**Hand-over after the visit to the provincial plant-protection service**

The service sprays rice terraces and orchards that tractors can't reach. Its crews carry knapsack sprayers, and it can't find enough people. It wants a battery-powered, unmanned single-rotor crop-spraying helicopter, flown by trained crews of two. It buys by open tender: 120 aircraft a year, at most €15,000 each with one battery. District workshops with hand tools do the repairs, so wearing parts should be standard trade items.

What they need:

- **Payload:** 30 kg of liquid, about 30 L.
- **Flight:** on one battery, carry a full tank out, empty it and be back within 8 minutes, with a fifth of the charge left.
- **Power:** the stations charge 14-cell lithium packs, 51.8 V nominal. Their charging plan allows 8.3 kW of draw in hover with a full tank.
- **Treated strip:** at least 6 m per pass.
- **Lifting:** two people put it on the truck. With battery and empty tank, 36 kg at most.
- **Transport:** packed without removing parts, it goes into a compartment 2.65 m long, 0.75 m wide and 0.75 m high.
- **Balance:** it must fly level from full tank to empty without the crew shifting anything.
- **Motor failure:** the rotor must keep turning and stay steerable, so that the pilot can put it down.
- **Battery change:** in the field, by one person, without tools.
- **Safety on the ground:** one button on the outside makes motors and pumps dead before anyone works on the machine.
- **Surroundings:** its own spray drift, fertiliser, dust, light rain, up to 40 °C. Crews rinse the outside with low-pressure water every evening.

How we make it, and with whom, is open.

# The design

**What a full tank asks of the rotor**

I budget 28 kg with battery and dry tank, so 58 kg or 569 N at take-off. With a 2.21 m rotor and 70% hover efficiency, the rotor needs 569^1.5 / √(2 × 1.225 × 3.84) / 0.7 = 6.3 kW. At 1,400 rpm that is 43 N m. The drive is rated at 52 N m, with 65 at peak. I allow 8.3 kW at the battery for motor, belt, tail and pumps, which is 160 A at 51.8 V.

| Choice | Taken | Rejected, and why |
|---|---|---|
| Rotor | 2.21 m | 1.8 m: draw rises to 8.3 × 2.21/1.8 = 10.2 kW, over the limit |
| Main drive | outrunner motor and 5:1 toothed belt | Direct drive: five times the torque of a 2.3 kg motor, so about 11.5 kg. Gears: cut wheels and an oil-tight case, against price and field repair |
| Tail | own motor, fixed-pitch propeller | Shaft from the main drive: two bevel boxes, long shaft and pitch slider, against the price aim |
| Tank | one saddle tank, symmetric about the mast | Tank 200 mm off the mast: 30 × 9.81 × 0.2 = 59 N m of trim that vanishes as it empties |

**From 7,000 to 1,400 rpm**

A 24-tooth pulley drives one of 120 teeth through an HTD 5M belt, 40 mm wide. At 65 N m the belt pulls 65/0.0955 = 680 N. The motor plate slides on two spacers and a jack screw tensions the belt, so there is no idler. A bearing below the small pulley supports the motor shaft's far end.

The large pulley carries a sprag freewheel rated at 85 N m, so the rotor can overrun a stopped motor. The 20 mm mast runs in two 6004 bearings, 114 mm apart between centres. Shoulder screws, 8 mm thick, join it to drive and hub: 65 N m across 20 mm is 3.25 kN, or 65 MPa in shear.

**Holding a blade that pulls 9 kN**

A 680 g blade with its centre of mass 592 mm out pulls 0.68 × 0.592 × 146.6² = 8.7 kN, and about 8.8 with its erosion tape. The path is:

- a 10 mm blade bolt in double shear: 8,800/157 = 56 MPa;
- the grip's two cheeks, which the bearing pocket thins to about 5.7 mm at the bolt: 77 MPa of bearing pressure;
- a thrust bearing, which still lets the grip turn;
- an M8 screw in the spindle's end, which also holds the grip: about 9,300/36.6 = 254 MPa.

The two pulls meet in the 17 mm spindle and bypass the hub. Hard polyurethane bushes let the spindle teeter. At 15 mm I estimate 660 MPa in a 2 g manoeuvre against a core that bears 750, too small a margin for what holds both blades. At 17 mm the same bending gives about 660 × (15/17)³ = 453 MPa.

I buy moulded carbon blades in matched pairs. At 240 blades a year, our own moulds and balancing don't fit the price.

**Steering both blades**

Three equal servos raise and tilt a swashplate, so one spare fits all places. At rating they hold 2.3/0.022 × 3/2 × 0.042 = 6.6 N m on each blade. I estimate that a blade needs 3 N m. Two hinged drivers turn the upper ring, and a pin in a fork holds the lower one.

**A tail that answers the torque**

The tail axis is 1,615 mm behind the mast, so 52 N m needs 32 N of thrust. The propeller's edge stays 307 mm behind the rotor disc. The fin reaches 36 mm lower than the propeller, so it touches the ground first. The boom is a 42.4 × 1 mm tube, braced by two struts.

**Liquid on both sides of the frame**

The tank passes under the frame between the legs. Two pumps of 2.5 L/min empty 30 L in 6 minutes. The nozzle heads hang 663 mm out on each side, well inside the 1,105 mm rotor radius, so that the downwash carries the spray. The spray arms fold aft.

**What each family is made of**

| Pieces | Material | Process, and what it asks |
|---|---|---|
| Side plates; shelves, battery tray | 6061; 5052 | laser, some bent; windows cost only cutting time |
| Mast blocks, motor mount | 6061 | milled from plate; open profiles |
| Hub, grips, swash rings, large pulley, leg sockets | 7075 | milled or turned |
| Mast, spindle, clutch sleeve | 42CrMo4 | turned; mast and spindle hardened and ground |
| Boom, struts, skids, spray tubes | 6061 | drawn tube, sawn or bent |
| Legs | 7075 | drawn tube, sawn |
| Canopy shells, hood, roof cover | ABS, 1.6 mm | vacuum-formed; no undercuts, so the shells are split |
| Tees, hangers, bulkhead, fold joints | PA12 | powder-printed; no tools to pay for |
| Tank | HDPE, 3 mm | rotomoulded; drafted inner walls, large radii |
| Tank caps | PP | injection-moulded, thread cut on the lathe |

The price aim rules out laid-up carbon for the canopy and injection moulds for the nylon pieces.

**Bought parts, cables and hoses**

Motors, controllers, servos, battery, bearings, belt, freewheel, pumps, nozzles, blades and propeller are bought. The battery feeds a 250 A fuse, then a contactor with precharge. The outside button breaks the contactor's coil circuit, which cuts both motors and the pumps. Servos and flight controller stay live, and a backup cell carries them if the battery fails. The tail leads run inside the boom. The panel sockets of the pumps are M16 and that of the antennas is M12, so a pump's plug doesn't fit the antennas' socket. Hoses of 8 mm feed the pumps, and 6 mm ones run through the spray arms, with a slack loop for folding.

**Building and servicing it**

1. Two of the servos, mast blocks, clamps and spacers go on the starboard plate.
2. Pulley and belt go in, then the mast from above.
3. The swashplate follows, then the motor is lowered into the slack belt. The port plate closes the frame.
4. Head, tail and electronics are added.
5. Gear, tank and spray boom are built aside and bolted up with four M6 screws.
6. Canopy, blades, battery and hood come last.

For a new belt, the undercarriage comes off first, since the tank hides the mast's foot screw. Then the mast slides out upward and the lower motor bearing's block comes off by hand. Nothing needs heat. But the large pulley with its belt is 193 mm across and the side plates' windows are 190 mm long, so the port plate has to come off too, unless the windows grow.

**Check against the brief**

| Target | Verdict |
|---|---|
| 30 kg, about 30 L | Tank estimated at 31 L; to be tested by filling |
| 36 kg to lift | To be weighed. The pieces add up to about 32 kg with leads and hoses, 4 over my budget |
| 8.3 kW in loaded hover | Missed at the 32 kg that the pieces add up to: 8.3 × (62/58)^1.5 = 9.2 kW, and 9.6 at 40 °C, where thinner air adds √(1.225/1.127), or 4%. It takes 28 kg dry to hold it at 15 °C and about 26.4 at 40 °C |
| 8 minutes, a fifth left | Charge met by calculation, even at 32 kg: 2 min at 177 A and 6 min at a mean of 121 A use 18 of 28 Ah, or 19 at 40 °C. The time isn't shown: spraying takes 6 minutes, so the way out, turns and the way back must fit in 2, or pumps and nozzles must grow. Flight test to confirm |
| 51.8 V, 14 cells | Met |
| 6 m strip | To be tested |
| 2.65 × 0.75 × 0.75 m | Met: 2.38 × 0.67 × 0.67 m, blades and arms folded. On the road a foam cradle, strapped to the boom, holds the blades; it is to come with each aircraft and be taken off before flight, but isn't drawn yet |
| Level trim, full to empty | Met in steady flight by the tank's symmetry. The tank has no baffles, so surge when part full is to be tested |
| Motor failure | Freewheel and backup supply provided; descent to be tested |
| Battery without tools | Met: hood on pegs, two straps, one plug, a handle |
| One button | Missed if the contactor welds, which is found only at the next arming. A second contactor in series must then cut motors and pumps, with a weld check on each. To be worked out: its place, since it is 90 mm long with its ears and the port plate has about 65 mm free between shell post and belt, its heavy leads, and a precharger that drives and checks two. The button sits under the rotor disc, so only for a stopped rotor: the pilot first opens the contactor by radio and sees the rotor stopped before anyone comes near |
| Drift, rain, rinsing, 40 °C | Missed. Servos, fans and tail motor are sealed, but the body is ventilated and open round the mast, and the power board is bare: the weakest point here. It needs a gasketed box with cable glands, and for that a new layout, since its sockets face up and stand as little as 9.5 mm apart, too close for glands. The whole aircraft is then to be tested. Cooling at 40 °C is open as well: the heat of motor, controller and boxed board has to be worked out against the two fans' 50 L/s |
| Standard wearing parts | Partly met: belt, bearings and ball joints are trade items; the bushes in hub and pulley and the swashplate's guide shoe are our own. Question to the service: may these come as spares with each aircraft? |
| €15,000 | Not costed: parts and work have to be priced at 120 a year before we bid. Served by belt drive, tail motor, bought blades, formed ABS and printed nylon |

The main weakness is weight. At 62 kg the rotor needs about 48 of its rated 52 N m, and 50 at 40 °C, which leaves little for climbs and turns. The remedy is lighter parts: a 22 Ah battery saves 9.7 × 6/28 = 2.1 kg and at 28 kg dry still keeps a quarter of its charge, but it shifts the balance; the rest, and what the second contactor (0.4 kg) and the board's box add, has to be found in frame, drive and tank. Then the aircraft has to be balanced about the mast again. The second weakness is the spindle: its 453 MPa are an estimate, and a stiffer spindle takes more of the bending than a thin one, so its fatigue life has to be worked out and it still needs a load test. About half a litre stays below the tank's outlets.

**Five to six kilos too many and one contactor too few**

The model that follows doesn't have the second contactor, the board's box and the lighter parts yet. The contactor and the spindle's fatigue sum and load test hold up its release because people could be hurt, the box and the lighter parts because the brief isn't met without them.

design.py (build123d, millimetres) builds the pieces and their assembly, and ends with product, the parts list, where each made piece names the folder of its shop programs. Its other words: bodies: what moves as one, the first standing still; joins: how the copies of a body hold; joints: a tree, each at 0 in the pose drawn; stops: copies that meet at the end of a range; loops: pins that close a linkage; couples: gears, screws, belts and cables; cables: drawn only; order: each copy with the way it comes from, and how far; show: about six seconds of the product at work; limbs: a latch, tab or flap that bends as part of its piece; yearly: how many are made in a year; spec: the ratings, loads, sizes and flows of such a product; drives: what moves each axis; tools: tool points with their payload; balances: it walks, flies, swims or balances. Part 1 of 5:

FILE: design.py
"""Single-rotor crop-spraying helicopter. x runs aft, y to starboard, z up; the mast is the z axis."""
import functools
import math
from bisect import bisect
from itertools import accumulate

from build123d import *


X, Y, Z = Vector(1, 0, 0), Vector(0, 1, 0), Vector(0, 0, 1)
SIDES = (-1, 1)  # port, starboard
PITCH = {3: 0.5, 4: 0.7, 5: 0.8, 6: 1, 8: 1.25}  # ISO metric coarse
CLEAR = {3: 3.4, 4: 4.5, 5: 5.5, 6: 6.6, 8: 9}  # ISO 273 medium
LEAD_IN, SEAT_FIT, RACE_FIT = 0.5, 0.02, 0.04  # interference of a ball bearing (N7), and of a spherical race
FLOAT_PLAY, FLOAT_ROOM = 0.02, 0.5  # a floating bearing's outer ring in its seat (G7), and off its floor
BOND_PLAY = 0.04  # for retaining compound, where a press would pinch a thin bearing
DOWEL_D, DOWEL_L, DOWEL_TIGHT, DOWEL_SLIP = 4, 12, 3.98, 4.02  # ISO 2338, and its reamed holes
DOWEL_SLOT = (5, 4.05)  # length and width, for the second dowel of a pair

CHINE_Z, SKIN, CROWN, SEAM = 344, 1.6, 0.06, 0.09
CANOPY_ROWS = [  # x, half width, bottom, top, then fullness and lean above and below the chine
    (-564, 5, 336, 349, 2.4, 0.2, 2, 0.3), (-550, 19, 327, 362, 3, 0.3, 2.4, 0.35), (-510, 46, 305, 393, 4, 0.36, 3, 0.4),
    (-446, 76, 278, 440, 5, 0.38, 4, 0.42), (-386, 96, 265, 482, 5.5, 0.34, 5, 0.38), (-316, 107, 264, 515, 5.5, 0.26, 6, 0.3),
    (-240, 110, 264, 525, 5.2, 0.13, 6, 0.22), (-150, 110, 264, 532, 5, 0, 6, 0.16), (-60, 110, 264, 539, 5, 0, 6, 0.16),
    (150, 110, 264, 540, 5, 0, 6, 0.16), (270, 108, 290, 540, 5, 0, 5, 0.22), (350, 102, 310, 521, 5, 0, 4, 0.3),
    (420, 92, 322, 485, 5, 0.02, 3, 0.3), (460, 84, 328, 457, 4.6, 0.04, 3, 0.3)]
NOSE_X, CANOPY_HALF = CANOPY_ROWS[0][0], 110
HOOD_SPAN, SHELL_SPAN = (NOSE_X, -220), (-445, 460)
HOOD_EDGE, HOOD_GAP = [(-230, 550), (-337, 454, 200), (-436, CHINE_Z, 25), (-361, 293, 100), (-308, 272, 12), (-304, 252)], 1
TAIL_CUT_AT, TAIL_CUT_LEAN = (372, 0, 340), 32
MAST_OPENING = 112
LAMP_SLOT, LAMP_AT = [(-520, 346, 3.5), (-436, 346, 3.5), (-436, 360, 3.5), (-499, 360, 8)], (-471, 353)
VENT_AT, VENT_SIZE = (-62, 511), (46, 12)
SPLIT_X, SPLIT_GAP = 100, 0.6  # behind the mast each side parts, so that it slides off fore and aft
LAP_HALF, LAP_T, LAP_LOW, LAP_EDGE_Y, LAP_SCREW, INSERT_D, INSERT_L = 18, 2, 334, 80, (90, 100), 5, 6  # under that seam
SHELL_POSTS = [(-146, 430, 45), (197, 434, 45), (312, 358, 40)]  # x, z, length; a driver reaches them past the tank
BELLY_POST_L, GROMMET_HOLE, SHELL_GROMMET_IN, BELLY_GROMMET_IN, GROMMET_OUT = 8, 7, 4.8, 2.8, 1.5
COVER_PLAN = [(442, 0), (442, 62, 12), (400, 80, 80), (290, 88, 400), (-104, 88, 30), (-142, 56, 4)]  # its starboard edge, from the tail forward
COVER_LIFT, COVER_SCREWS, WELL_NUT_D = 1.2, [(-100, 72), (130, 72), (335, 68)], 8
HATCH_PLAN = [(395, 0), (395, 62, 12), (356, 70, 8), (348, 56, 11), (322, 56, 11), (312, 76, 8), (152, 76, 8), (143, 60, 11), (117, 60, 11), (108, 76, 8), (0, 76, 12)]  # under the cover
STRIP_SPAN, STRIP_HALF, STRIP_SCREWS = (-254, -60), 20, [(-225, 11), (-85, 11)]
PEG_D, PEG_BULB, PEG_HOLE, PEG_SHEET, PEG_RIM = 5.4, 6.6, 9, 2, 2  # the hood's pegs and their grommets
LUG_X, LUG_Y, LUG_Z, CONTACT_D, FLANGE_X, FLANGE_HALF_W, FLANGE_LOW, FLANGE_PEG = -250, 10, 506, 10, -386, 38, 272, (28, 279.5)

# Frame
INNER, PLATE_T, SHELF_T, FRONT_SHELF_T = 55, 4, 2, 3
OUTER = INNER + PLATE_T
ARCH_X, ARCH_Z, FOOT_Z, TOP_Z, REAR_Z = 139, 328, 265, 468, 428
SPACER_W, SPACER_Y = 12, 30
TRAY_Z, TRAY_END, TRAY_WINDOW, STRAP_SLOT_AT = 290, -140, (-272, -168, -32, 32, 10), (-308, 318)
MOTOR_X, MOTOR_Z, MOUNT_T, MOUNT_HALF, MOUNT_SPAN, MOUNT_SCREW_X, MOTOR_PCD, MOTOR_SPIGOT = 150, 427, 10, 44, (-58, 62), 50, 50, 30
MOTOR_VENT_PCD, MOTOR_VENT_COUNT, MOTOR_VENT_D, MOUNT_VENT_D = 68, 8, 10, 12
MOUNT_Z, SLACK_WAY, TAUT_WAY = MOTOR_Z - MOUNT_T, 6, 2  # how far the motor slides forward and aft
NOSE_SPACER_X, BELLY_SPACER_X, FRONT_SPACER_X, REAR_SPACER_X = -320, -286, (-130, -76), (221, 365)
MOTOR_SPACER_X = [MOTOR_X + s * MOUNT_SCREW_X for s in SIDES]
SPACERS = [(NOSE_SPACER_X, TRAY_Z), (BELLY_SPACER_X, TRAY_Z), *((x, TOP_Z) for x in FRONT_SPACER_X), *((x, MOUNT_Z) for x in MOTOR_SPACER_X), *((x, REAR_Z) for x in REAR_SPACER_X)]
JACK_Z = REAR_Z - SPACER_W / 2
BEAM_T, BEAM_LOW, BEAM_END_LOW, BEAM_MIDDLE, BAR_SCREW_Z, GEAR_BOLT_Y = 12, 241, 247, 60, (272, 283), 24
BLOCK_T, BLOCK_SPAN, BLOCK_SCREW_X, BLOCK_DOWEL_X = 16, (-30, 62), (-23, 55), (-15, 47)
BLOCK_HOLE_D, BLOCK_HOLE_X, BLOCK_HOLE_Y = 12, (-20, 52), 29  # lightening holes in its arms
LOWER_BLOCK_Z, UPPER_BLOCK_Z = 338, 464  # the faces from which the bearings go in
PINION_TOP, PINION_BLOCK_T, PILLAR_AT, PILLAR_D, PILLAR_SPIGOT, PILLAR_THREAD = 352, 12, (32, 46), 16, (10, 4), 16
CLAMP_X, CLAMP_T, CLAMP_SCREW_Z, PINCH_Y, BULKHEAD_SCREW = (235, 352), 16, (-24, -12), 31, (30, -22)
SLIT_Z, SLIT_W = 3, 1.5

# Main drive: HTD 5M belt, 24 to 120 teeth
BELT_PITCH, BELT_W, BELT_T, PITCH_LINE, GROOVE_D, TIP_R = 5, 40, 1.6, 0.57, 3.3, 0.45
SMALL_TEETH, LARGE_TEETH = 24, 120
SMALL_R, LARGE_R = (n * BELT_PITCH / (2 * math.pi) - PITCH_LINE for n in (SMALL_TEETH, LARGE_TEETH))
PULLEY_Z, PULLEY_H = 356, 45
BELT_Z = PULLEY_Z + (PULLEY_H - BELT_W) / 2
CLUTCH_BORE, CLUTCH_D, CLUTCH_H = 25, 52, 15  # CSK25PP
BUSH_H = (PULLEY_H - CLUTCH_H) / 2
BUSH_PLAY, BUSH_END_PLAY, BUSH_RELIEF = 0.25, 0.3, (40, 0.5)  # held by the hub, the acetal swells inward: 0.09 of the play is left at 80 C
CLUTCH_KEY_W, CLUTCH_KEY_H, CLUTCH_KEY_L, CLUTCH_KEYWAY = (8, 6), 4, 14, 2  # widths in its inner and its outer ring
SLEEVE_D, SLEEVE_H, SLEEVE_FLATS, SLEEVE_FLAT_H, SLEEVE_BOLT_Z = 34, 63, 31, 16, 55
MOTOR_SHAFT, KEY_W, KEY_L, KEY_SINK, KEYWAY_TO = 15, 5, 30, 3, 9.8  # ISO 773 key
MAST_D, MAST_LOW_D, MAST_SLIDE_D, MAST_TOP, MAST_BOLT_Z, COLLAR_H, FOOT_THREAD = 20, 19.99, 19.96, 583, 571, 4, 17  # g5 in its bearings
MAST_FOOT = LOWER_BLOCK_Z + 0.3  # short of the lower bearing's face, so that the foot screw clamps the stack
B6004, B6002, B6808 = (20, 42, 12), (15, 32, 9), (40, 52, 7)  # ISO 15: bore, outside, width
CROSS_BOLT, BLADE_BOLT_SIZES = (8, 30, 6, 11, 13, 5.5, 4), (10, 40, 8, 13, 16, 7, 5)  # ISO 7379: shoulder and its length, thread and its length, head and its height, key
CROSS_HOLE, BLADE_BOLT_HOLE, WASHER_H = CROSS_BOLT[0] + 0.02, BLADE_BOLT_SIZES[0] + 0.02, 1.6

# Rotor head; along a blade, sizes count from the mast
SPINDLE_Z, HUB_R, HUB_HALF, HUB_NECK, HUB_LOW = 594, 15.5, 33, 21, 554
SPINDLE_D, SPINDLE_SLIDE_D, SPINDLE_THREAD, TEETER_ROOM, DAMPER_D, DAMPER_T, DAMPER_SQUEEZE = 17, 16.99, 15.5, 1, 25, 16, 0.08
GRIP_START, GRIP_END, GRIP_ROOT_D, GRIP_D, GRIP_FLATS, FORK_START = 36, 148, 31, 45, 41, 93
GRIP_SHOULDER = [(36, 72), (40, 75)]  # diameter and place, where the neck steps up to the fork
NEEDLES, RADIAL_AT, BACKING_AT, BACKING_T, THRUST, WASHER_T = (17, 23, 12), (36, 64), 76.5, 3, (17, 30, 9), 4  # HK1712 and 51103
THRUST_AT = BACKING_AT + BACKING_T
SPINDLE_HALF = THRUST_AT + THRUST[2]
BLADE_BOLT, ROTOR_R, CHORD, LEADING, BLADE_T, CONING, BLADE_PITCH = 126, 1105, 105, 32, 12, 1, 3
ROOT_R, ROOT_T, ROOT_FLAT_END, ROOT_RUN_OUT = 21, 20, 118, 5  # the root's flats end in a slope of one in five
SHIM_D, SHIM_T, FORK_PLAY = 32, 0.5, 0.1  # the shims are chosen from 0.2 to 0.8 when the root has been measured
FORK_GAP = ROOT_T + 2 * SHIM_T + FORK_PLAY
TAPE_T, TAPE_START, TAPE_BACK = 0.35, 240, -11
PITCH_ARM_R, ARM_FLAT, ARM_GROOVE, ARM_PLAY, ARM_SCREWS = 42, 14, 10, 0.15, (52, 60)
PITCH_ARM_T = ARM_GROOVE - ARM_PLAY
DRIVER_PIVOT, DRIVER_ELBOW, DRIVER_T, DRIVER_X, PIVOT_D = (15.5, 560), (39, 558), 5.6, 11.5, 5

# Swashplate and servos
SWASH_Z, SWASH_DROP, SWASH_FLAT, SWASH_R, GUIDE_T, GUIDE_SCREW_Y = 508, 16, 28, 45, 4, 12
GUIDE_X, SHOE_D = BLOCK_SPAN[1] + GUIDE_T / 2, 17
GE20, GE5 = (20, 35, 12, 16, 29), (5, 14, 4, 6, 10)  # ISO 12240-1: bore, outside, outer width, inner width, sphere
SNAP_T, SNAP_W, SNAP_GROOVE, SNAP_LAND, SHAFT_SNAP_D, BORE_SNAP_D = 1.5, 2.3, 1.6, 1.9, 38.5, 53.5  # snap rings SW 40 and SB 52, and their grooves
BALL_D, BALL_HALF, EYE_L, ROD_THREAD, JAM_NUT_H = 11, 6, 20, 9, 2
SERVO_ROD_L, PITCH_ROD_HALF, PITCH_ROD_THREAD, TOMMY_HOLE = 40, 19, 14, 2.5
SERVO_Z, HORN_R, HORN_T = 431, 22, 5
SERVO_L, SERVO_W, SERVO_SHAFT, SERVO_NOSE, SERVO_BACK, SERVO_HOLES = 60, 30, 15, 8, 38, (72, 16)
SERVO_FACE = BALL_HALF + HORN_T + SERVO_NOSE  # from a horn's ball to its servo's mounting face
SERVO_Y = OUTER - SERVO_FACE
SERVO_BALLS = [(SWASH_R / 2, -SERVO_Y), (SWASH_R / 2, SERVO_Y), (-SWASH_R, 0)]

BOOM_D, BOOM_WALL, BOOM_Z, BOOM_SPAN = 42.4, 1, 385, (225, 1680)
PLUG_L, PLUG_CAVITY, CAP_L, CAP_D = 110, 108, 13, 46
PLUG_WAIST_D, PLUG_LAND = 33, 9  # the plug is slimmed between the lands that take the fin's screws
TAIL_X, FIN_Y, FIN_T, FIN_SCREW_X, TAIL_PCD, TAIL_MOTOR_D = 1615, 25, 3, 36, 30, 58
PROP_R, PROP_PITCH, PROP_Y, PROP_ANGLE = 203, 203, 78, 40
FIN_OUTLINE = [(-7, 73, 3), (53, 71, 3), (44, 22, 20), (45, -30, 40), (47, -93, 100), (70, -239, 4), (37, -239, 4), (-18, -102, 100), (-46, -28, 20), (-46, 10, 20)]
FIN_WINDOWS = [[(-3, 42, 4), (7, 63, 5), (42, 62, 5), (37, 40, 6)], [(-20, 31, 1.5), (-12, 36, 3), (22, 33, 2), (24, 27, 1.5)],
               [(-20, -50, 5), (33, -50, 5), (37, -111, 5), (2, -111, 5)], [(6, -121, 5), (38, -121, 5), (50, -197, 5), (35, -197, 5)]]
STRUT_RING_X, STRUT_BOSS, STRUT_D, STRUT_WALL, STRUT_NOSE, LUG_WEB = 1160, 31, 10, 1.5, 19, 7
STAY_X, STAY_D, STAY_L, STAY_HOLE, STAY_BOSS_R = 710, 4, 60, 4.1, 32
ANTENNA_X, PUCK_D, PUCK_Z, PUCK_SCREWS = 700, 76, 33, (48, 30)
RADIO_SPAN, RADIO_Y, RADIO_W, RADIO_SCREW_X, POST_AT, WHIP_AT = (-34, 64), 28, 18, (-11, 11), 52, 27
WIRE_HOLES_X, WIRE_HOLE_D = (756, 1558), 14

GEAR_D, GEAR_WALL, LEG_WALL, TEE_R, TEE_SEAT, TEE_L, TEE_EAR = 16, 1.5, 2, 11, 9.5, 40, (14, 35)
EAR_HEAD, EAR_THREAD = 4, 9  # a clamp's ears on either side of its slit
TRACK, LEG_X, LEG_LEAN, LEG_L, RAIL_UP = 416, 152, 23, 244, 139
SOCKET_SEAT, SOCKET_L, SOCKET_T, SOCKET_HALF, SOCKET_BOLT, SOCKET_HOLE, LUG_T = 13, 44, 24, 15, 8.5, 5.1, 5
LEG_REACH = TEE_SEAT + LEG_L + SOCKET_SEAT
HEEL_X, TOE_X, TOE_L, TOE_ANGLE, TOE_R = 284, -228, 57, 21, 64

# Tank: half widths along x and heights of its six-sided section at the frame, at the rim and on the face
TANK_WALL, TANK_LEAN, TANK_MID_Z, TANK_ROOT_Y, TANK_RIM_Y, TANK_BEVEL = 3, 21, 310, 100, 260, 14
TANK_ROOT, TANK_RIM, TANK_FACE = (98, 143, 166, 144, 418), (104, 152, 196, 140, 406), (77, 176, 166, 114, 384)
TANK_LEDGE, TANK_LEDGE_RISE, TANK_RIM_R, TANK_COVE_R, TANK_FACE_R = 11, 1.5, 6, 4, 8  # the ledge between the rim and the raised face
SADDLE_Y, SADDLE_DRAFT, BRIDGE_X, BRIDGE_Z, STRAP_W, STRAP_T, STRAP_SINK = 118, 2.5, 135, 325, 36, 1.5, 5
NECK_AT, NECK_D, NECK_H, NECK_PITCH, NECK_LIP, FILL_HOLE = (20, 217), 114, 33, 3, 5, 97
LID_D, LID_SKIRT, LID_THREAD, LID_T, LID_TURN, LID_BAND, HANDLE_HALF = 124, 26, 19, 3, 30, 3, 8
LID_SPIGOT, LID_SPIGOT_H, GASKET_D, GASKET_T, GASKET_STRETCH, GASKET_SQUEEZE = 86, 4, 98, 3, 1, 0.9
OUTLET_Y, OUTLET_D, COCK_Z, CAP_VENT_D = 48, 14, 221, 4
TANK_PAD_T, STRAP_PLATE_T = 4, 4

SPRAY_Z, SPAR_X, SPAR_D, SPAR_HALF = 208, -178, 20, 284
ARM_X, ARM_D, ARM_SPAN, NOZZLE_Y, FOLD_Y, CLIP_Y = -218, 18, (190, 678), 663, 282, 210
FOLD_OFFSET, FOLD_TONGUE, FOLD_H, DISC_FITTED = (SPAR_X - ARM_X) / 2, 10, 22, 0.8
REST_HALF, JAW_T, JAW_MOUTH, JAW_ROOT, JAW_SLIT, JAW_SPREAD = 15, 3, 13.5, 6, 3, 4.5
HOSE_D, HOSE_BORE, HOSE_PITCH, HOSE_IN, PLUG_IN, SPIGOT_D, TUBE_WALL = 6, 3.5, 7.2, 12, 40, 6, 1
PUMP_X, PUMP_Y, PUMP_TOP, PUMP_SCREW_X, BRACKET_SCREW = 92, 24, 146, (12, 52), (36, 256)

# Electrics
BATTERY_SPAN, BATTERY_W, BATTERY_H, BATTERY_PAD_T, PAD_T, BATTERY_STRAP_X = (-382, -144), 106, 168, 5, 3, -346
BATTERY_CHAMFER, WEBBING_T, FRONT_STRAP_W = 5, 1.2, 25
FRONT_SHELF, REAR_SHELF = (-220, -66), (213, 390)
ESC_AT, ESC_SIZE, PRECHARGER_AT, PRECHARGER_SIZE = (-176, -22), (64, 56, 34), (-102, 14), (56, 36, 22)  # on the front shelf
EAR_REACH, MODULE_AT, MODULE_SIZE, CONTACTOR_AT, CONTACTOR_SIZE = 5, (-206, 390), (102, 96, 36), (-201, 390), (70, 72, 40)  # on the side plates: x, z
SIDE_BOX_AT, TAIL_ESC_SIZE, SERVO_BUS_SIZE = (308, 390), (60, 36, 16), (60, 44, 26)
SERVO_PORTS, SERVO_PORT, SERVO_PLUG = (-22, -10, 2), (4.5, 14, 6), (6, 16, 12)  # XT30 (2+2)
PHASE_X, PHASE_PITCH, PHASE_PORT, PHASE_PLUG, PHASE_SOCKET, PHASE_WINDOW = 255, 8, (24, 9, 12), (28, 13, 24), (30, 20, 22), (196, 222, 368, 402, 5)
BOARD_X, BOARD_SIZE, BOARD_R, BOARD_HOLES, BOARD_LIFT, STANDOFF_D = 282, (92, 76, 1.6), 3, (82, 66), 6, 4.2
SOCKET_AT = {"supply": (-21, 0), "spray loop": (-40, 0), "regulator": (1.5, -31), "port pump": (-29, -31), "starboard pump": (-29, 31),
             "port fan": (12.5, -31), "starboard fan": (22, -31), "lamps": (31.5, -31), "pilot": (40, 0)}
PILOT_X, PILOT_SIZE = 363, (52, 44, 18)
PILOT_PORTS, PORT_SIZE = [(x, y) for x in (-18, -6, 6, 18) for y in (-14, 0, 14)], (6, 10, 5)
SWITCH_AT, SWITCH_D, BULKHEAD_T = (0, 122), 12, 3
FAN_AT, FAN_W, FAN_T, FAN_HOLES = (52, 82), 60, 25, 50
SADDLE_X, SADDLE_Z, SADDLE_TAB = (-40, 90), 460, -11
PANEL_X, PANEL_Z, PANEL_D, AERIAL_Z, AERIAL_D = 208, 320, 16, 350, 12


def place(at, z=Z, x=None):
    return Location(Plane(origin=at, z_dir=z, x_dir=x))


def point(where, x=0, y=0, z=0):
    return (where * Pos(x, y, z)).position


def way(where, v):
    return point(where, *v) - where.position


def outline(corners, on=Plane.XY):
    """A face through (u, v) or (u, v, corner radius)."""
    spots, turns = [Vector(c[0], c[1]) for c in corners], []
    for k, b in enumerate(spots):
        p, q, r = (spots[k - 1] - b).normalized(), (spots[(k + 1) % len(spots)] - b).normalized(), (*corners[k], 0)[2]
        half = math.radians(p.get_angle(q)) / 2
        turns.append([b + p * r / math.tan(half), b + (p + q).normalized() * (r / math.sin(half) - r), b + q * r / math.tan(half)] if r else [b])
    edges = []
    for k, turn in enumerate(turns):
        if (turns[k - 1][-1] - turn[0]).length > 1e-6:
            edges.append(Edge.make_line(turns[k - 1][-1], turn[0]))
        if len(turn) > 1:
            edges.append(Edge.make_three_point_arc(*turn))
    face = Face(Wire(edges))
    return (face if face.normal_at().Z > 0 else -face).moved(Location(on))


def oblong(u0, u1, v0, v1, r=0):
    return [(u0, v0, r), (u1, v0, r), (u1, v1, r), (u0, v1, r)]


def both_ways(half):
    """An outline from its half at positive u."""
    return [*half, *((-c[0], *c[1:]) for c in half[::-1])]


def shrunk(corners, t):
    """An anticlockwise outline moved inward by t."""
    out = []
    for a, b, c in zip(corners[-1:] + corners, corners, corners[1:] + corners[:1]):
        p, q = Vector(b[0] - a[0], b[1] - a[1]).normalized(), Vector(c[0] - b[0], c[1] - b[1]).normalized()
        n = Vector(-p.Y - q.Y, p.X + q.X) * (t / (1 + p.dot(q)))
        out.append((b[0] + n.X, b[1] + n.Y, *(r - math.copysign(1, p.cross(q).Z) * t if r else 0 for r in b[2:])))
    return out


def half_section(steps):
    """The face that is revolved about Z, through (diameter, z)."""
    return outline([(s[0] / 2, *s[1:]) for s in steps], Plane.XZ)


def disc(d, at=(0, 0, 0), z=Z):
    return Face(Wire.make_circle(d / 2, Plane(origin=at, z_dir=z)))


def cut_holes(spots, out, steps):
    tool = Solid.revolve(half_section(steps), 360, Axis.Z)
    add([tool.moved(place(s, out)) for s in spots], mode=Mode.SUBTRACT)


def drill(spots, out, d, depth, lead=0):
    """Holes whose mouths lie at spots and look along out."""
    mouth = [(d + 2 * lead, 0), (d, -lead)] if lead else [(d, 0)]
    cut_holes(spots, out, [(0, 0), *mouth, (d, -depth), (0, -depth)])


def housing(bearing, fit=SEAT_FIT):
    """A bearing's seat, and its depth; a negative fit is play."""
    return round(bearing[1] - fit, 2), bearing[2]


def drill_blind(spots, out, d, depth):
    """With the drill's point left in."""
    cut_holes(spots, out, [(0, 0), (d, 0), (d, -depth), (0, -depth - 0.3 * d)])


def tap(spots, out, d, depth):
    """Blind threads, with the tap drill three pitches deeper."""
    core, floor = d - PITCH[d], depth + 3 * PITCH[d]
    cut_holes(spots, out, [(0, 0), (d, 0), (d, -depth), (core, -depth), (core, -floor), (0, -floor - 0.18 * core)])


def tap_sides(spots):
    """M5 threads in both faces that lie against the side plates."""
    for s in SIDES:
        tap([(x, s * INNER, z) for x, z in spots], Y * s, 5, 12.5)


def dowel_sides(spots):
    for s in SIDES:
        drill_blind([(x, s * INNER, z) for x, z in spots], Y * s, DOWEL_TIGHT, DOWEL_L - PLATE_T)


def grid(u, v, z=0):
    return [(a * u / 2, b * v / 2, z) for a in SIDES for b in SIDES]


def on_circle(d, count, z=0, start=45):
    return [Vector(d / 2, 0, z).rotate(Axis.Z, start + 360 * k / count) for k in range(count)]


# ---------------------------------------------------------------- canopy
TAIL_CUT = Plane(TAIL_CUT_AT, x_dir=Y, z_dir=X.rotate(Axis.Y, TAIL_CUT_LEAN))
SHELL_NOTCH = both_ways([(LEG_X + 20, 240), (LEG_X + 20, 279, 11), (ARCH_X, 279, 11), (ARCH_X, ARCH_Z + 1, 26)])


def canopy_row(x):
    """The canopy's sizes at x, on curves that never overshoot its rows."""
    rows = CANOPY_ROWS
    k = min(max(bisect([r[0] for r in rows], x) - 1, 0), len(rows) - 2)
    rates = [[(v - u) / (b[0] - a[0]) for u, v in zip(a, b)] for a, b in zip(rows, rows[1:])]
    slopes = [rates[0], *([2 * p * q / (p + q) if p * q > 0 else 0 for p, q in zip(a, b)] for a, b in zip(rates, rates[1:])), rates[-1]]
    h = rows[k + 1][0] - rows[k][0]
    t = (x - rows[k][0]) / h
    return [(1 + 2 * t) * (1 - t) ** 2 * a + t * (1 - t) ** 2 * h * p + t * t * (3 - 2 * t) * b + t * t * (t - 1) * h * q
            for a, b, p, q in zip(rows[k], rows[k + 1], slopes[k], slopes[k + 1])]


@functools.cache
def flank(x, upper, count=14):
    """Evenly spaced points from the chine to the middle of the roof or floor."""
    _, half, z0, z1, *shape = canopy_row(x)
    high, (n, lean) = (z1 - CHINE_Z, shape[:2]) if upper else (z0 - CHINE_Z, shape[2:])
    fine = []
    for k in range(121):
        c, s = math.cos(k * math.pi / 240), math.sin(k * math.pi / 240)
        r = (abs(c) ** n + s ** n) ** (-1 / n)
        y = half * (1 - lean * r * s) * r * c
        fine.append(Vector(x, y, CHINE_Z + r * s * (high - math.copysign(CROWN * y, high))))
    run = [0, *accumulate((b - a).length for a, b in zip(fine, fine[1:]))]
    spots = [(min(bisect(run, s := run[-1] * k / count) - 1, 119), s) for k in range(count + 1)]
    return [fine[i] + (fine[i + 1] - fine[i]) * ((s - run[i]) / (run[i + 1] - run[i])) for i, s in spots]


def canopy_section(x, inset):
    """The starboard half at x, inset from the skin, with a drafted skirt past the middle."""
    sides = []
    for up in (1, -1):
        points, ahead = flank(x, up > 0), flank(x + 1, up > 0)
        last = len(points) - 1
        alongs = [(points[min(k + 1, last)] - points[max(k - 1, 0)]).normalized() for k in range(last + 1)]
        outs = [Vector(0, t.Z, -t.Y) * up for t in alongs]
        moved = [p - n * inset * math.hypot(1, n.dot(q - p)) for p, q, n in zip(points, ahead, outs)]
        to_chine, to_middle = (CHINE_Z - moved[0].Z) / alongs[0].Z, -moved[-1].Y / alongs[-1].Y
        sides.append([p + t * (to_chine + (to_middle - to_chine) * k / last) for k, (p, t) in enumerate(zip(moved, alongs))])
    chine, top, bottom, skirt = (sides[0][0] + sides[1][0]) / 2, sides[0][-1], sides[1][-1], 8 + inset
    corners = [top, top + Vector(0, -skirt, skirt / 10), bottom + Vector(0, -skirt, -skirt / 10), bottom]
    return Wire([*(Edge.make_spline([chine, *s[1:]], parameters=list(range(len(s)))) for s in sides), *map(Edge.make_line, corners, corners[1:])])


@functools.cache
def canopy(x0, x1, inset=0):
    x0, count = max(x0, NOSE_X + inset), min(max(round((x1 - x0) / 13), 8), 40)
    return Solid.make_loft([canopy_section(x0 + (x1 - x0) * k / count, inset) for k in range(count + 1)])


def skin_at(x, z):
    """The half width of the canopy at a place above the chine."""
    return min(flank(x, True, 100), key=lambda p: abs(p.Z - z)).Y


def roof_at(x, y):
    """The place on the skin above (x, y), with z looking out."""
    def spot(u, v):
        fine = flank(u, True, 100)
        a, b = next((a, b) for a, b in zip(fine, fine[1:]) if b.Y <= abs(v))
        return Vector(u, v, a.Z + (b.Z - a.Z) * (abs(v) - a.Y) / (b.Y - a.Y))
    return place(spot(x, y), (spot(x + 2, y) - spot(x - 2, y)).cross(spot(x, y + 2) - spot(x, y - 2)))


def upright(corners):
    """A plan outline drawn through the roof."""
    return Solid.extrude(outline(corners, Plane.XY.offset(REAR_Z)), Z * (HUB_LOW - REAR_Z))


def across(corners, y0=SEAM, y1=CANOPY_HALF + 10):
    """A side-view outline drawn through the starboard half."""
    return Solid.extrude(outline(corners, Plane.XZ.offset(-y0)), Y * (y1 - y0))


BELLY_FLOOR_Z = canopy_row(BELLY_SPACER_X)[2] + CROWN * SPACER_Y
COVER_SPOTS, STRIP_SPOTS = ([roof_at(x, s * y) for s in SIDES for x, y in spots] for spots in (COVER_SCREWS, STRIP_SCREWS))
HATCH = [(HATCH_PLAN[0][0], -20), *HATCH_PLAN[1:], (HATCH_PLAN[-1][0], -20)]
COVER = [*COVER_PLAN[1:], *((x, s * MAST_OPENING / 2, MAST_OPENING / 2) for x, s in ((MAST_OPENING / 2, 1), (MAST_OPENING / 2, -1))), *((x, -y, r) for x, y, r in COVER_PLAN[:0:-1])]
COVER_SPAN = (COVER_PLAN[-1][0] - 4, COVER_PLAN[0][0] + 4)
HOOD_OUTLINE = [*HOOD_EDGE, (NOSE_X - 20, HOOD_EDGE[-1][1]), (NOSE_X - 20, HOOD_EDGE[0][1])]
SHELL_EDGE = [(x + HOOD_GAP * 1.4, *rest) for x, *rest in HOOD_EDGE]
TAIL_EDGE = [(p.X, p.Z) for p in (TAIL_CUT.from_local_coords((0, v)) for v in (-100, 250))]
VENT = oblong(VENT_AT[0] - VENT_SIZE[0] / 2, VENT_AT[0] + VENT_SIZE[0] / 2, VENT_AT[1] - VENT_SIZE[1] / 2, VENT_AT[1] + VENT_SIZE[1] / 2, 4.5)


@functools.cache
def make_hood_right():
    with BuildPart() as hood:
        add(canopy(*HOOD_SPAN))
        add(canopy(NOSE_X, HOOD_SPAN[1] + 2, SKIN), mode=Mode.SUBTRACT)
        add(across(HOOD_OUTLINE), mode=Mode.INTERSECT)
        add(across(LAMP_SLOT), mode=Mode.SUBTRACT)
    return hood.part


def make_hood_left():
    return mirror(make_hood_right(), Plane.XZ)


FRONT_SHELL = [*SHELL_EDGE, *((SPLIT_X - SPLIT_GAP / 2, z) for _, z in (SHELL_EDGE[-1], SHELL_EDGE[0]))], (SHELL_SPAN[0], SPLIT_X + 12)  # side view, and span as formed
REAR_SHELL = [*((SPLIT_X + SPLIT_GAP / 2, z) for _, z in TAIL_EDGE[::-1]), *TAIL_EDGE], (SPLIT_X - 12, SHELL_SPAN[1])
LAP_SPOTS = [roof_at(LAP_SCREW[0], s * LAP_SCREW[1]) for s in SIDES]


def shell_holes(side, span):
    """Each hole's place on the skin, the way that it looks, and its size."""
    holes = [*((Vector(x, side * skin_at(x, z), z), Y * side, GROMMET_HOLE) for x, z, _ in SHELL_POSTS), (Vector(BELLY_SPACER_X, side * SPACER_Y, BELLY_FLOOR_Z), -Z, GROMMET_HOLE),
             *((at.position, way(at, Z), d) for spots, d in ((COVER_SPOTS, WELL_NUT_D), (STRIP_SPOTS, 3.2), (LAP_SPOTS, CLEAR[4])) for at in spots if at.position.Y * side > 0)]
    return [hole for hole in holes if (hole[0].X > SPLIT_X) == (span[0] > 0)]


def shell_panel(side_view, span):
    with BuildPart() as shell:
        add(canopy(*span))
        add(canopy(span[0] - 2, span[1] + 2, SKIN), mode=Mode.SUBTRACT)
        add(across(side_view), mode=Mode.INTERSECT)
        add([across(SHELL_NOTCH, -1), across(VENT)], mode=Mode.SUBTRACT)
        drill([(0, 0, HUB_LOW)], Z, MAST_OPENING, 35)
        add(upright(HATCH), mode=Mode.SUBTRACT)
        for spot, out, d in shell_holes(1, span):
            drill([spot + out * 2], out, d, 6)
    return shell.part


@functools.cache
def make_shell_right():
    return shell_panel(*FRONT_SHELL)


def make_shell_left():
    return mirror(make_shell_right(), Plane.XZ)


@functools.cache
def make_rear_shell_right():
    return shell_panel(*REAR_SHELL)


def make_rear_shell_left():
    return mirror(make_rear_shell_right(), Plane.XZ)


@functools.cache
def make_lap_right():
    # Bonded into a rear shell; the front shell slides over its bevelled edge and is screwed to it
    x0, x1, at = SPLIT_X - LAP_HALF, SPLIT_X + LAP_HALF, LAP_SPOTS[1]
    with BuildPart() as lap:
        add(canopy(x0 - 2, x1 + 2, SKIN + 0.1))
        add(canopy(x0 - 4, x1 + 4, SKIN + 0.1 + LAP_T), mode=Mode.SUBTRACT)
        add(across(oblong(x0, x1, LAP_LOW, HUB_LOW), LAP_EDGE_Y), mode=Mode.INTERSECT)
        extrude(outline([(x0, CANOPY_HALF - SKIN - 1), (x0 + 4, CANOPY_HALF - SKIN), (x0, CANOPY_HALF)], Plane.XY.offset(LAP_LOW)), HUB_LOW - LAP_LOW, mode=Mode.SUBTRACT)
        extrude(disc(2 * INSERT_D, point(at, z=-SKIN - 1), way(at, Z)), -INSERT_L - 2)
        drill([at.position], way(at, Z), INSERT_D, SKIN + INSERT_L + 3)
    return lap.part


def make_lap_left():
    return mirror(make_lap_right(), Plane.XZ)


@functools.cache
def make_bezel_right():
    x0, x1 = LAMP_SLOT[0][0] - 4, LAMP_SLOT[1][0] + 4
    with BuildPart() as bezel:
        add(canopy(x0, x1, 0.3))
        add(canopy(x0 - 2, x1 + 2, 7), mode=Mode.SUBTRACT)
        add(across(shrunk(LAMP_SLOT, 0.1)), mode=Mode.INTERSECT)
        drill([(LAMP_AT[0], CANOPY_HALF, LAMP_AT[1])], Y, 10.2, CANOPY_HALF)
    return bezel.part


def make_bezel_left():
    return mirror(make_bezel_right(), Plane.XZ)


def make_roof_cover():
    """Laps over both shell halves; under it lie the drive, the links and the electrics."""
    with BuildPart() as cover:
        add(canopy(*COVER_SPAN, -COVER_LIFT - SKIN))
        add(canopy(COVER_SPAN[0] - 2, COVER_SPAN[1] + 2, -COVER_LIFT), mode=Mode.SUBTRACT)
        add(across(oblong(*COVER_SPAN, REAR_Z, HUB_LOW), 0), mode=Mode.INTERSECT)
        add(upright(COVER), mode=Mode.INTERSECT)
        mirror(about=Plane.XZ)
        for at in COVER_SPOTS:
            drill([point(at, z=5)], way(at, Z), CLEAR[4], 6)
    return cover.part


def lining(x0, x1, half, z0, z1):
    """A 3 mm layer that lies against the inside of the skin, on both sides of the middle."""
    with BuildPart() as layer:
        add(canopy(x0 - 2, x1 + 2, SKIN + 0.1))
        add(canopy(x0 - 4, x1 + 4, SKIN + 3), mode=Mode.SUBTRACT)
        add(across(oblong(x0, x1, z0, z1), 0, half), mode=Mode.INTERSECT)
        mirror(about=Plane.XZ)
    return layer.part


def peg(x, y, z):
    """Points aft through a grommet whose sheet begins at x."""
    neck = PEG_SHEET + PEG_RIM
    steps = [(0, -PEG_RIM), (PEG_D, -PEG_RIM), (PEG_D, neck), (PEG_BULB, neck + 0.8), (PEG_BULB, neck + 1.6), (3, neck + 5), (0, neck + 5)]
    return Solid.revolve(half_section(steps), 360, Axis.Z).moved(place((x, y, z), X))


def make_seam_strip():
    # Ties the shell's halves together ahead of the mast, and carries the hood's upper grommet and the lamps' socket
    top = canopy_row(LUG_X)[3] - SKIN - 2.5
    with BuildPart() as strip:
        add(lining(*STRIP_SPAN, STRIP_HALF, TOP_Z, HUB_LOW))
        for at in STRIP_SPOTS:
            extrude(disc(8, point(at, z=-SKIN - 2), way(at, Z)), -7)
            drill([at.position], way(at, Z), 2.3, SKIN + 9)
        extrude(outline(oblong(1 - STRIP_HALF, STRIP_HALF - 1, LUG_Z - 8, top, 1), Plane.YZ.offset(LUG_X)), PEG_SHEET)
        extrude(outline([(LUG_X + 1, LUG_Z - 7), (LUG_X + 16, top + 1), (LUG_X + 1, top)], Plane.XZ), 1.5, both=True)
        drill([(LUG_X, -LUG_Y, LUG_Z)], -X, PEG_HOLE, PEG_SHEET)
        drill([(LUG_X, LUG_Y, LUG_Z)], -X, CONTACT_D + 0.1, PEG_SHEET)
    return strip.part


TONGUE_SPAN, CONTACT_L = (-300, -262), 14


def make_hood_tongue():
    # Joins the hood's halves, and carries its upper peg and the lamps' plug
    face, front = LUG_X - PEG_RIM, LUG_X - PEG_RIM - CONTACT_L
    with BuildPart() as tongue:
        add(lining(*TONGUE_SPAN, 24, TOP_Z, HUB_LOW))
        extrude(outline(oblong(-18, 18, LUG_Z - 7.5, LUG_Z + 7.5, 3), Plane.YZ.offset(face)), -CONTACT_L)
        extrude(outline([(front, LUG_Z - 6), (TONGUE_SPAN[1], LUG_Z), (TONGUE_SPAN[1], canopy_row(TONGUE_SPAN[1])[3] - 4), (front - 22, canopy_row(front - 22)[3] - 4)], Plane.XZ), 4, both=True)
        add(peg(LUG_X, -LUG_Y, LUG_Z))
        drill([(face, LUG_Y, LUG_Z)], X, CONTACT_D + 0.1, CONTACT_L)
    return tongue.part


def make_hood_foot():
    # Joins the hood's halves below, and carries its two lower pegs
    face, (y, z) = FLANGE_X - PEG_RIM, FLANGE_PEG
    with BuildPart() as foot:
        add(lining(face - 26, face, FLANGE_HALF_W, FOOT_Z - 10, TRAY_Z))
        extrude(outline(oblong(2 - FLANGE_HALF_W, FLANGE_HALF_W - 2, canopy_row(face)[2] + 5.5, z + 7, 1), Plane.YZ.offset(face)), -4)
        for s in SIDES:
            extrude(outline([(face - 2, z - 9), (face - 2, z + 6), (face - 22, z - 6)], Plane.XZ.offset(s * y)), 2, both=True)
            add(peg(FLANGE_X, s * y, z))
    return foot.part


FAN_SCREWS = [(s * FAN_AT[0] + u, FAN_AT[1] + v) for s in SIDES for u, v, _ in grid(FAN_HOLES, FAN_HOLES) if u * v * s < 0]
GRILLE_BAR, GRILLE_RINGS = 1.6, (28.5, 22.5, 16.5)  # outer radii of its slots


def make_bulkhead():
    # Closes the shell round the boom, and carries the two fans that draw the cooling air out
    face_x, slot = CLAMP_X[1] + CLAMP_T / 2, GRILLE_RINGS[0] - GRILLE_RINGS[1] - GRILLE_BAR
    bosses = [(face_x, s * BULKHEAD_SCREW[0], BOOM_Z + BULKHEAD_SCREW[1]) for s in SIDES]
    with BuildPart() as wall:
        extrude(outline(oblong(0, 130, -60, 170), TAIL_CUT), -BULKHEAD_T)
        add(canopy(330, SHELL_SPAN[1], SKIN + 0.7), mode=Mode.INTERSECT)
        mirror(about=Plane.XZ)
        extrude([disc(13, b, X) for b in bosses], 40)
        split(bisect_by=TAIL_CUT, keep=Keep.BOTTOM)
        drill([(face_x + 80, 0, BOOM_Z)], X, BOOM_D + 1, 80)
        drill([(face_x + 80, 0, JACK_Z)], X, 7, 80)  # for the key that tensions the belt
        drill(bosses, -X, CLEAR[4], 40)
        drill([Vector(b) + X * 6 for b in bosses], -X, 8.5, 40)
        with BuildSketch(TAIL_CUT):
            with Locations(*((s * FAN_AT[0], FAN_AT[1]) for s in SIDES)):
                for r in GRILLE_RINGS:
                    Circle(r)
                    Circle(r - slot, mode=Mode.SUBTRACT)
                for turn in (45, 135):
                    Rectangle(FAN_W, GRILLE_BAR, rotation=turn, mode=Mode.SUBTRACT)
            with Locations(*FAN_SCREWS):
                Circle(CLEAR[4] / 2)
            with Locations(SWITCH_AT):
                Circle(SWITCH_D / 2 + 0.2)
        extrude(amount=-BULKHEAD_T - 1, mode=Mode.SUBTRACT)
    return wall.part


# ---------------------------------------------------------------- tank
ROOF_RUN = TANK_RIM_Y + (TANK_RIM[4] - TANK_MID_Z) * math.tan(math.radians(TANK_LEAN)) - TANK_ROOT_Y
ROOF_FALL = (TANK_ROOT[4] - TANK_RIM[4]) / ROOF_RUN
NECKS = [Pos(NECK_AT[0], s * NECK_AT[1], TANK_ROOT[4] - ROOF_FALL * (NECK_AT[1] - TANK_ROOT_Y)) * Rot(-s * math.degrees(math.atan(ROOF_FALL)), 0, 0) for s in SIDES]
TANK_FACES = [Plane((0, s * TANK_RIM_Y, TANK_MID_Z), x_dir=X * -s, z_dir=(Y * s).rotate(Axis.X, -s * TANK_LEAN)) for s in SIDES]
COCK = Location(TANK_FACES[0].offset(TANK_BEVEL)) * Pos(0, (COCK_Z - TANK_MID_Z) / math.cos(math.radians(TANK_LEAN)) + 5, 0)


def six_sides(sizes, radii, lean=0):
    low, z0, mid, top, z1 = sizes
    k = math.cos(math.radians(lean))
    return both_ways([(low, (z0 - TANK_MID_Z) / k, radii[0]), (mid, 0, radii[1]), (top, (z1 - TANK_MID_Z) / k, radii[2])])


BELLY = [(x, z + TANK_MID_Z, r) for x, z, r in six_sides(TANK_ROOT, (45, 50, 22))]


def shoulder_y(x):
    """The tank's shoulders are drafted from the mould's parting at x = 0."""
    return SADDLE_Y + abs(x) * math.tan(math.radians(SADDLE_DRAFT))


def waist(corners, inset, r):
    """What narrows the tank to an outline between two rounded shoulders."""
    half, end = shoulder_y(0) + inset, shoulder_y(300) + inset
    with BuildPart() as cut:
        extrude(outline([(0, -half), (300, -end), (300, end), (0, half)], Plane.XY.offset(50)), 500)
        extrude(outline(corners, Plane.XZ), end, both=True, mode=Mode.SUBTRACT)
        fillet([e for e in cut.edges() if abs(e.center().Y) > half and 0 < e.center().X < 200 and 60 < e.center().Z < 500], r)
        mirror(about=Plane.YZ)
    return cut.part


@functools.cache
def tank_body(inset=0):
    """The outside, or with inset the room inside."""
    rim, levels = six_sides(TANK_RIM, (45, 50, 24), TANK_LEAN), [TANK_BEVEL - inset, TANK_LEDGE_RISE - inset, -0.8 * inset]
    sections = [shrunk(six_sides(TANK_FACE, (24, 28, 14), TANK_LEAN), 0.4 * inset), shrunk(rim, TANK_LEDGE + inset / 2), [(u, v - 0.2 * inset, r) for u, v, r in shrunk(rim, 1.1 * inset)]]
    port = [*(outline(corners, TANK_FACES[0].offset(h)) for corners, h in zip(sections, levels)), outline(shrunk(BELLY, inset), Plane.XZ.offset(TANK_ROOT_Y))]
    saddle = waist(shrunk(oblong(-BRIDGE_X, BRIDGE_X, 90, BRIDGE_Z, 25), inset), inset, 6 + inset)
    floor, flare = STRAP_W / 2 + 3 + 0.3 * inset, 1.5 * (STRAP_SINK + 3)
    rows = [(-floor - flare, -3), (-floor, STRAP_SINK), (floor, STRAP_SINK), (floor + flare, -3)]
    core = Solid.make_loft([outline(shrunk(BELLY, sink + inset), Plane.XZ.offset(y)).outer_wire() for y, sink in rows], ruled=True)
    groove = across(oblong(-300, 300, 50, 550), rows[0][0], rows[-1][0]) - core
    with BuildPart() as body:
        add(Solid.make_loft([f.outer_wire() for f in (*port, *(f.mirror(Plane.XZ) for f in port[::-1]))], ruled=True))
        for h, r in zip(levels, (TANK_FACE_R - inset, TANK_COVE_R + inset, TANK_RIM_R - inset)):
            fillet([e for p in TANK_FACES for e in body.edges() if all(abs(p.to_local_coords(v.center()).Z - h) < 0.01 for v in e.vertices())], r)
        add([saddle, groove], mode=Mode.SUBTRACT)
        shoulders = [e for e in body.edges() if all(abs(abs(p.Y) - shoulder_y(p.X) - inset) < 0.05 for p in (e @ 0, e @ 0.5, e @ 1))]
        fillet([e for e in shoulders if e.geom_type != GeomType.LINE and (abs(e.center().X) > BRIDGE_X + 7 or e.center().Z > BRIDGE_Z + 20)], 6 - inset)
    return body.part


def make_tank():
    with BuildPart() as tank:
        add(tank_body())
        add(tank_body(TANK_WALL), mode=Mode.SUBTRACT)
        for n in NECKS:
            drill([n.position + Z * 5], Z, FILL_HOLE, 14)
        drill([(0, s * OUTLET_Y, TANK_ROOT[1]) for s in SIDES], -Z, OUTLET_D, TANK_WALL + 2)
        drill([point(COCK, z=1)], way(COCK, Z), 10, TANK_WALL + 3)
    return tank.part


def finger_room(y0, y1):
    """The opening under the cap's handle, drafted for a slide that leaves along y."""
    return Solid.make_loft([outline(both_ways([(38 + y / 50, LID_T), (33 + y / 50, 23 + y / 50, 5)]), Plane.XZ.offset(-y)).outer_wire() for y in (y0, y1)], ruled=True)


NECK_CORE = NECK_D - 3.4

def cap_blank():
    """As moulded; z = 0 is the face that bears on the gasket."""
    top = 31
    with BuildPart() as cap:
        extrude(outline(both_ways([(47, LID_T), (41, top, 9)]), Plane.XZ), HANDLE_HALF, both=True)
        extrude(outline(both_ways([(HANDLE_HALF, LID_T), (HANDLE_HALF - 0.5, top)]), Plane.YZ), LID_D / 2, both=True, mode=Mode.INTERSECT)
        with BuildPart(mode=Mode.SUBTRACT):  # cored from above to an even wall
            extrude(outline(both_ways([(HANDLE_HALF - 3.5, LID_T), (HANDLE_HALF - 3, top)]), Plane.YZ), LID_D / 2, both=True)
            extrude(outline(both_ways([(41, LID_T), (35.5, 26, 7)]), Plane.XZ), HANDLE_HALF, both=True, mode=Mode.SUBTRACT)
        add(finger_room(-HANDLE_HALF, HANDLE_HALF), mode=Mode.SUBTRACT)
        spigot = [(LID_SPIGOT - 4, 0, 0.8), (LID_SPIGOT - 3.6, -LID_SPIGOT_H), (LID_SPIGOT - 1, -LID_SPIGOT_H), (LID_SPIGOT, 1 - LID_SPIGOT_H), (LID_SPIGOT, 0)]  # the gasket is stretched over it
        band = [(LID_D + 1, -LID_SKIRT), (LID_D + 0.9, LID_BAND - LID_SKIRT), (LID_D - 4.7, LID_BAND - LID_SKIRT)]
        revolve(half_section([(0, 0), *spigot, (NECK_CORE, 0, 0.8), (NECK_CORE + 0.5, 2 - LID_SKIRT), (NECK_D + 1, -LID_SKIRT), *band, (LID_D - 5.4, LID_T, 2.5), (0, LID_T)]), Axis.Z)
        with BuildSketch(Plane.XY.offset(-LID_SKIRT)):
            with PolarLocations(LID_D / 2 - 1.7, 48):
                Rectangle(3.4, 2.6)
        extrude(amount=LID_SKIRT, taper=1)
        drill([(0, 0, LID_T)], Z, CAP_VENT_D, LID_T)  # for the vent valve
    return cap.part


def make_tank_cap():
    with BuildPart() as cap:
        add(cap_blank())
        drill([(0, 0, -LID_SKIRT)], -Z, NECK_D, LID_THREAD)
    return cap.part


def make_ring(bore, outside, high):
    with BuildPart() as ring:
        with BuildSketch():
            Circle(outside / 2)
            Circle(bore / 2, mode=Mode.SUBTRACT)
        extrude(amount=high)
    return ring.part


def make_cap_gasket():
    # Closed-cell sponge, before it is stretched over the cap's spigot
    return make_ring(LID_SPIGOT - GASKET_STRETCH, GASKET_D, GASKET_T)


def make_pad(length, width, t=PAD_T):
    with BuildPart() as pad:
        with BuildSketch():
            RectangleRounded(length, width, 2)
        extrude(amount=t)
    return pad.part


def make_tank_pad():
    return make_pad(180, 10, TANK_PAD_T)


def make_battery_pad():
    return make_pad(BATTERY_SPAN[1] - BATTERY_SPAN[0] - 8, BATTERY_W - 20, BATTERY_PAD_T)


def make_pilot_pad():
    return make_pad(*PILOT_SIZE[:2])


# ---------------------------------------------------------------- frame
SERVO_AXES = [(SERVO_BALLS[0][0] + HORN_R, 1), (SERVO_BALLS[2][0] - HORN_R, -1)]  # x, and the way the case lies from it
SERVO_MIDDLES = [x + s * (SERVO_L / 2 - SERVO_SHAFT) for x, s in SERVO_AXES]
BLOCK_LEVELS = (LOWER_BLOCK_Z + BLOCK_T / 2, UPPER_BLOCK_Z - BLOCK_T / 2)
FRAME_SCREWS = [*((x, z) for x in BLOCK_SCREW_X for z in BLOCK_LEVELS), *((s * LEG_X, z) for s in SIDES for z in BAR_SCREW_Z),
                *((x, BOOM_Z + z) for x in CLAMP_X for z in CLAMP_SCREW_Z), *((x, z - SPACER_W / 2) for x, z in SPACERS)]
DOWELS = [(x, z) for z in BLOCK_LEVELS for x in BLOCK_DOWEL_X]
DOWEL_HOLES, DOWEL_SLOTS = DOWELS[::2], DOWELS[1::2]  # a block's front dowel places it; the rear one only keeps it level
PANEL_HOLES = [(PANEL_D + 0.2, [(PANEL_X, PANEL_Z)]), (AERIAL_D + 0.2, [(PANEL_X, AERIAL_Z)])]
SADDLE_SCREWS = [(x + SADDLE_TAB, SADDLE_Z) for x in SADDLE_X]
SERVO_SCREWS = [[(x + u, SERVO_Z + v) for u, v, _ in grid(*SERVO_HOLES)] for x in SERVO_MIDDLES]
SIDE_BOX_SCREWS, MODULE_SCREWS, CONTACTOR_SCREWS = ([(x + s * (size[0] / 2 + EAR_REACH), z) for s in SIDES]
                                                    for (x, z), size in ((SIDE_BOX_AT, SERVO_BUS_SIZE), (MODULE_AT, MODULE_SIZE), (CONTACTOR_AT, CONTACTOR_SIZE)))
PHASE_SCREWS = [(PHASE_X, BOOM_Z + s * (PHASE_SOCKET[0] / 2 + EAR_REACH)) for s in SIDES]
PLATE_OUTLINE = [(-334, 277, 4), (-LEG_X - 14, 274, 3), (-LEG_X - 14, FOOT_Z), (-ARCH_X, FOOT_Z), (-ARCH_X, ARCH_Z, 20), (ARCH_X, ARCH_Z, 20), (ARCH_X, FOOT_Z),
                 (LEG_X + 14, FOOT_Z), (LEG_X + 14, 282, 6), (364, 348, 8), (366, 400, 30), (378, REAR_Z, 4), (211, REAR_Z, 8), (195, TOP_Z, 8), (-235, TOP_Z, 12), (-334, 305, 12)]
PLATE_WINDOWS = [oblong(-86, 104, PULLEY_Z - 1.5, PULLEY_Z + PULLEY_H + 1.5, 6), [(-305, 300, 8), (-170, 300, 8), (-265, 372, 8)], [(-241, 378, 6), (-156, 314, 8), (-156, 378, 8)],
                 [(-241, 402, 6), (-156, 402, 8), (-156, 446, 8), (-218, 446, 8)], oblong(*PHASE_WINDOW),
                 oblong(-32, 10, 412, 442, 8), oblong(114, 186, 403, 448, 8), [(266, 342, 6), (298, 351, 6), (298, 378, 6), (266, 378, 6)],
                 oblong(-138, -100, 346, 402, 10), [(118, 346, 8), (156, 338, 20), (162, 302, 6), (188, 310, 6), (182, 388, 8), (118, 388, 8)], oblong(282, 334, 396, 414, 8),
                 oblong(STRAP_SLOT_AT[0] - 2, STRAP_SLOT_AT[0] + 2, *(STRAP_SLOT_AT[1] + s * (FRONT_STRAP_W / 2 + 2) for s in SIDES), 1.9),
                 *(oblong(x - SERVO_L / 2 - 0.5, x + SERVO_L / 2 + 0.5, SERVO_Z - SERVO_W / 2 - 0.5, SERVO_Z + SERVO_W / 2 + 0.5, 2) for x in SERVO_MIDDLES)]
PLATE_THREADS = [*SERVO_SCREWS[0], *SERVO_SCREWS[1], *SHELL_POSTS, *SIDE_BOX_SCREWS, *MODULE_SCREWS, *CONTACTOR_SCREWS, *PHASE_SCREWS, *SADDLE_SCREWS]


def make_flat(corners, t, windows=(), holes=(), slots=()):
    with BuildPart() as plate:
        with BuildSketch():
            add(outline(corners))
            for window in windows:
                add(outline(window), mode=Mode.SUBTRACT)
            for d, spots in holes:
                with Locations(*((u, v) for u, v, *_ in spots)):
                    Circle(d / 2, mode=Mode.SUBTRACT)
            for size, spots in slots:
                with Locations(*spots):
                    SlotOverall(*size, mode=Mode.SUBTRACT)
        extrude(amount=t)
    return plate.part


def make_side_plate():
    return make_flat(PLATE_OUTLINE, PLATE_T, PLATE_WINDOWS, [(CLEAR[5], FRAME_SCREWS), (4, PLATE_THREADS), (DOWEL_SLIP, DOWEL_HOLES), *PANEL_HOLES], [(DOWEL_SLOT, DOWEL_SLOTS)])


def make_spacer():
    with BuildPart() as bar:
        with Locations((0, 0, -SPACER_W / 2)):
            Box(SPACER_W, 2 * INNER, SPACER_W)
        drill([(0, s * SPACER_Y, 0) for s in SIDES], Z, 4, SPACER_W)
        drill([(SPACER_W / 2, 0, -SPACER_W / 2)], X, CLEAR[5], SPACER_W)  # for the belt's jack screw and its key
        tap_sides([(0, -SPACER_W / 2)])
    return bar.part


def make_frame_bar():
    """The undercarriage is bolted up against it."""
    with BuildPart() as bar:
        extrude(outline(oblong(-INNER, INNER, FOOT_Z, TRAY_Z), Plane.YZ), BEAM_T / 2, both=True)
        tap_sides([(0, z) for z in BAR_SCREW_Z])
        tap([(0, s * SPACER_Y, TRAY_Z) for s in SIDES], Z, 4, 7.5)
        tap([(0, s * GEAR_BOLT_Y, FOOT_Z) for s in SIDES], -Z, 6, 14)
    return bar.part


def shelf_screws(xs):
    return [(x, s * SPACER_Y) for x in xs for s in SIDES]


def flange_screws(at, size):
    return [tuple(point(at, s * (size[0] / 2 + 4)))[:2] for s in SIDES]


ESC, PRECHARGER = Pos(*ESC_AT), Pos(*PRECHARGER_AT) * Rot(0, 0, 90)
TRAY_SCREWS, TRAY_LIP, BEND_R = shelf_screws((NOSE_SPACER_X, -LEG_X)), 18, 2
BOX_SCREWS = [*flange_screws(ESC, ESC_SIZE), *flange_screws(PRECHARGER, PRECHARGER_SIZE)]
BOARD_SCREWS = [(BOARD_X + u, v) for u, v, _ in grid(*BOARD_HOLES)]


def angle_section(x, z, flat, high):
    """A sheet that runs aft along z for flat, up to its outer corner at x, and then rises."""
    t = SHELF_T
    return outline([(x - flat, z), (x, z, BEND_R + t), (x, z + high), (x - t, z + high), (x - t, z + t, BEND_R), (x - flat, z + t)], Plane.XZ)


def make_battery_tray():
    """A lip stops the battery aft; the flange in front takes the hood's pegs."""
    t, bend_x = SHELF_T, FLANGE_X + BEND_R + SHELF_T
    with BuildPart() as tray:
        extrude(angle_section(TRAY_END + t, 0, TRAY_END + t - bend_x, TRAY_LIP), BATTERY_W / 2, both=True)
        extrude(outline([(bend_x, 0), (bend_x, t), (FLANGE_X, t, BEND_R + t), (FLANGE_X, FLANGE_LOW - TRAY_Z), (FLANGE_X + t, FLANGE_LOW - TRAY_Z), (FLANGE_X + t, 0, BEND_R)], Plane.XZ), FLANGE_HALF_W, both=True)
        extrude(outline(oblong(*TRAY_WINDOW)), t, mode=Mode.SUBTRACT)
        drill([(x, y, t) for x, y in TRAY_SCREWS], Z, CLEAR[4], t)
        drill([(FLANGE_X, s * FLANGE_PEG[0], FLANGE_PEG[1] - TRAY_Z) for s in SIDES], -X, PEG_HOLE, t)
    return tray.part


def make_front_shelf():
    return make_flat(oblong(*FRONT_SHELF, 2 - INNER, INNER - 2, 4), FRONT_SHELF_T, [oblong(-206, -146, 14, 42, 8)], [(CLEAR[4], shelf_screws(FRONT_SPACER_X)), (3, BOX_SCREWS)])


def make_rear_shelf():
    return make_flat(oblong(*REAR_SHELF, 2 - INNER, INNER - 2, 4), SHELF_T, [oblong(BOARD_X - 30, BOARD_X + 30, -24, 24, 8)],
                     [(CLEAR[4], shelf_screws(REAR_SPACER_X)), (STANDOFF_D, BOARD_SCREWS)])


def make_mast_block():
    """z = 0 is the face from which the bearing goes in."""
    seat, wide = housing(B6004)
    with BuildPart() as block:
        with BuildSketch():
            add(outline(oblong(*BLOCK_SPAN, -INNER, INNER, 2)))
            with Locations(*((16, s * INNER) for s in SIDES)):
                RectangleRounded(52, 56, 7, mode=Mode.SUBTRACT)
            with Locations((38, 0)):
                RectangleRounded(20, 38, 7, mode=Mode.SUBTRACT)
        extrude(amount=-BLOCK_T)
        drill([(0, 0, 0)], Z, seat, wide, LEAD_IN)
        drill([(0, 0, 0)], Z, seat - 6, BLOCK_T)
        drill([(x, s * BLOCK_HOLE_Y, 0) for x in BLOCK_HOLE_X for s in SIDES], Z, BLOCK_HOLE_D, BLOCK_T)
        tap_sides([(x, -BLOCK_T / 2) for x in BLOCK_SCREW_X])
        dowel_sides([(x, -BLOCK_T / 2) for x in BLOCK_DOWEL_X])
        tap([(BLOCK_SPAN[1], s * GUIDE_SCREW_Y, -BLOCK_T / 2) for s in SIDES], X, 4, 9.5)
    return block.part


PILLARS = [(PILLAR_AT[0], s * PILLAR_AT[1]) for s in SIDES]
MOUNT_SCREWS = [(u, v) for u, v, _ in grid(2 * MOUNT_SCREW_X, 2 * SPACER_Y)]
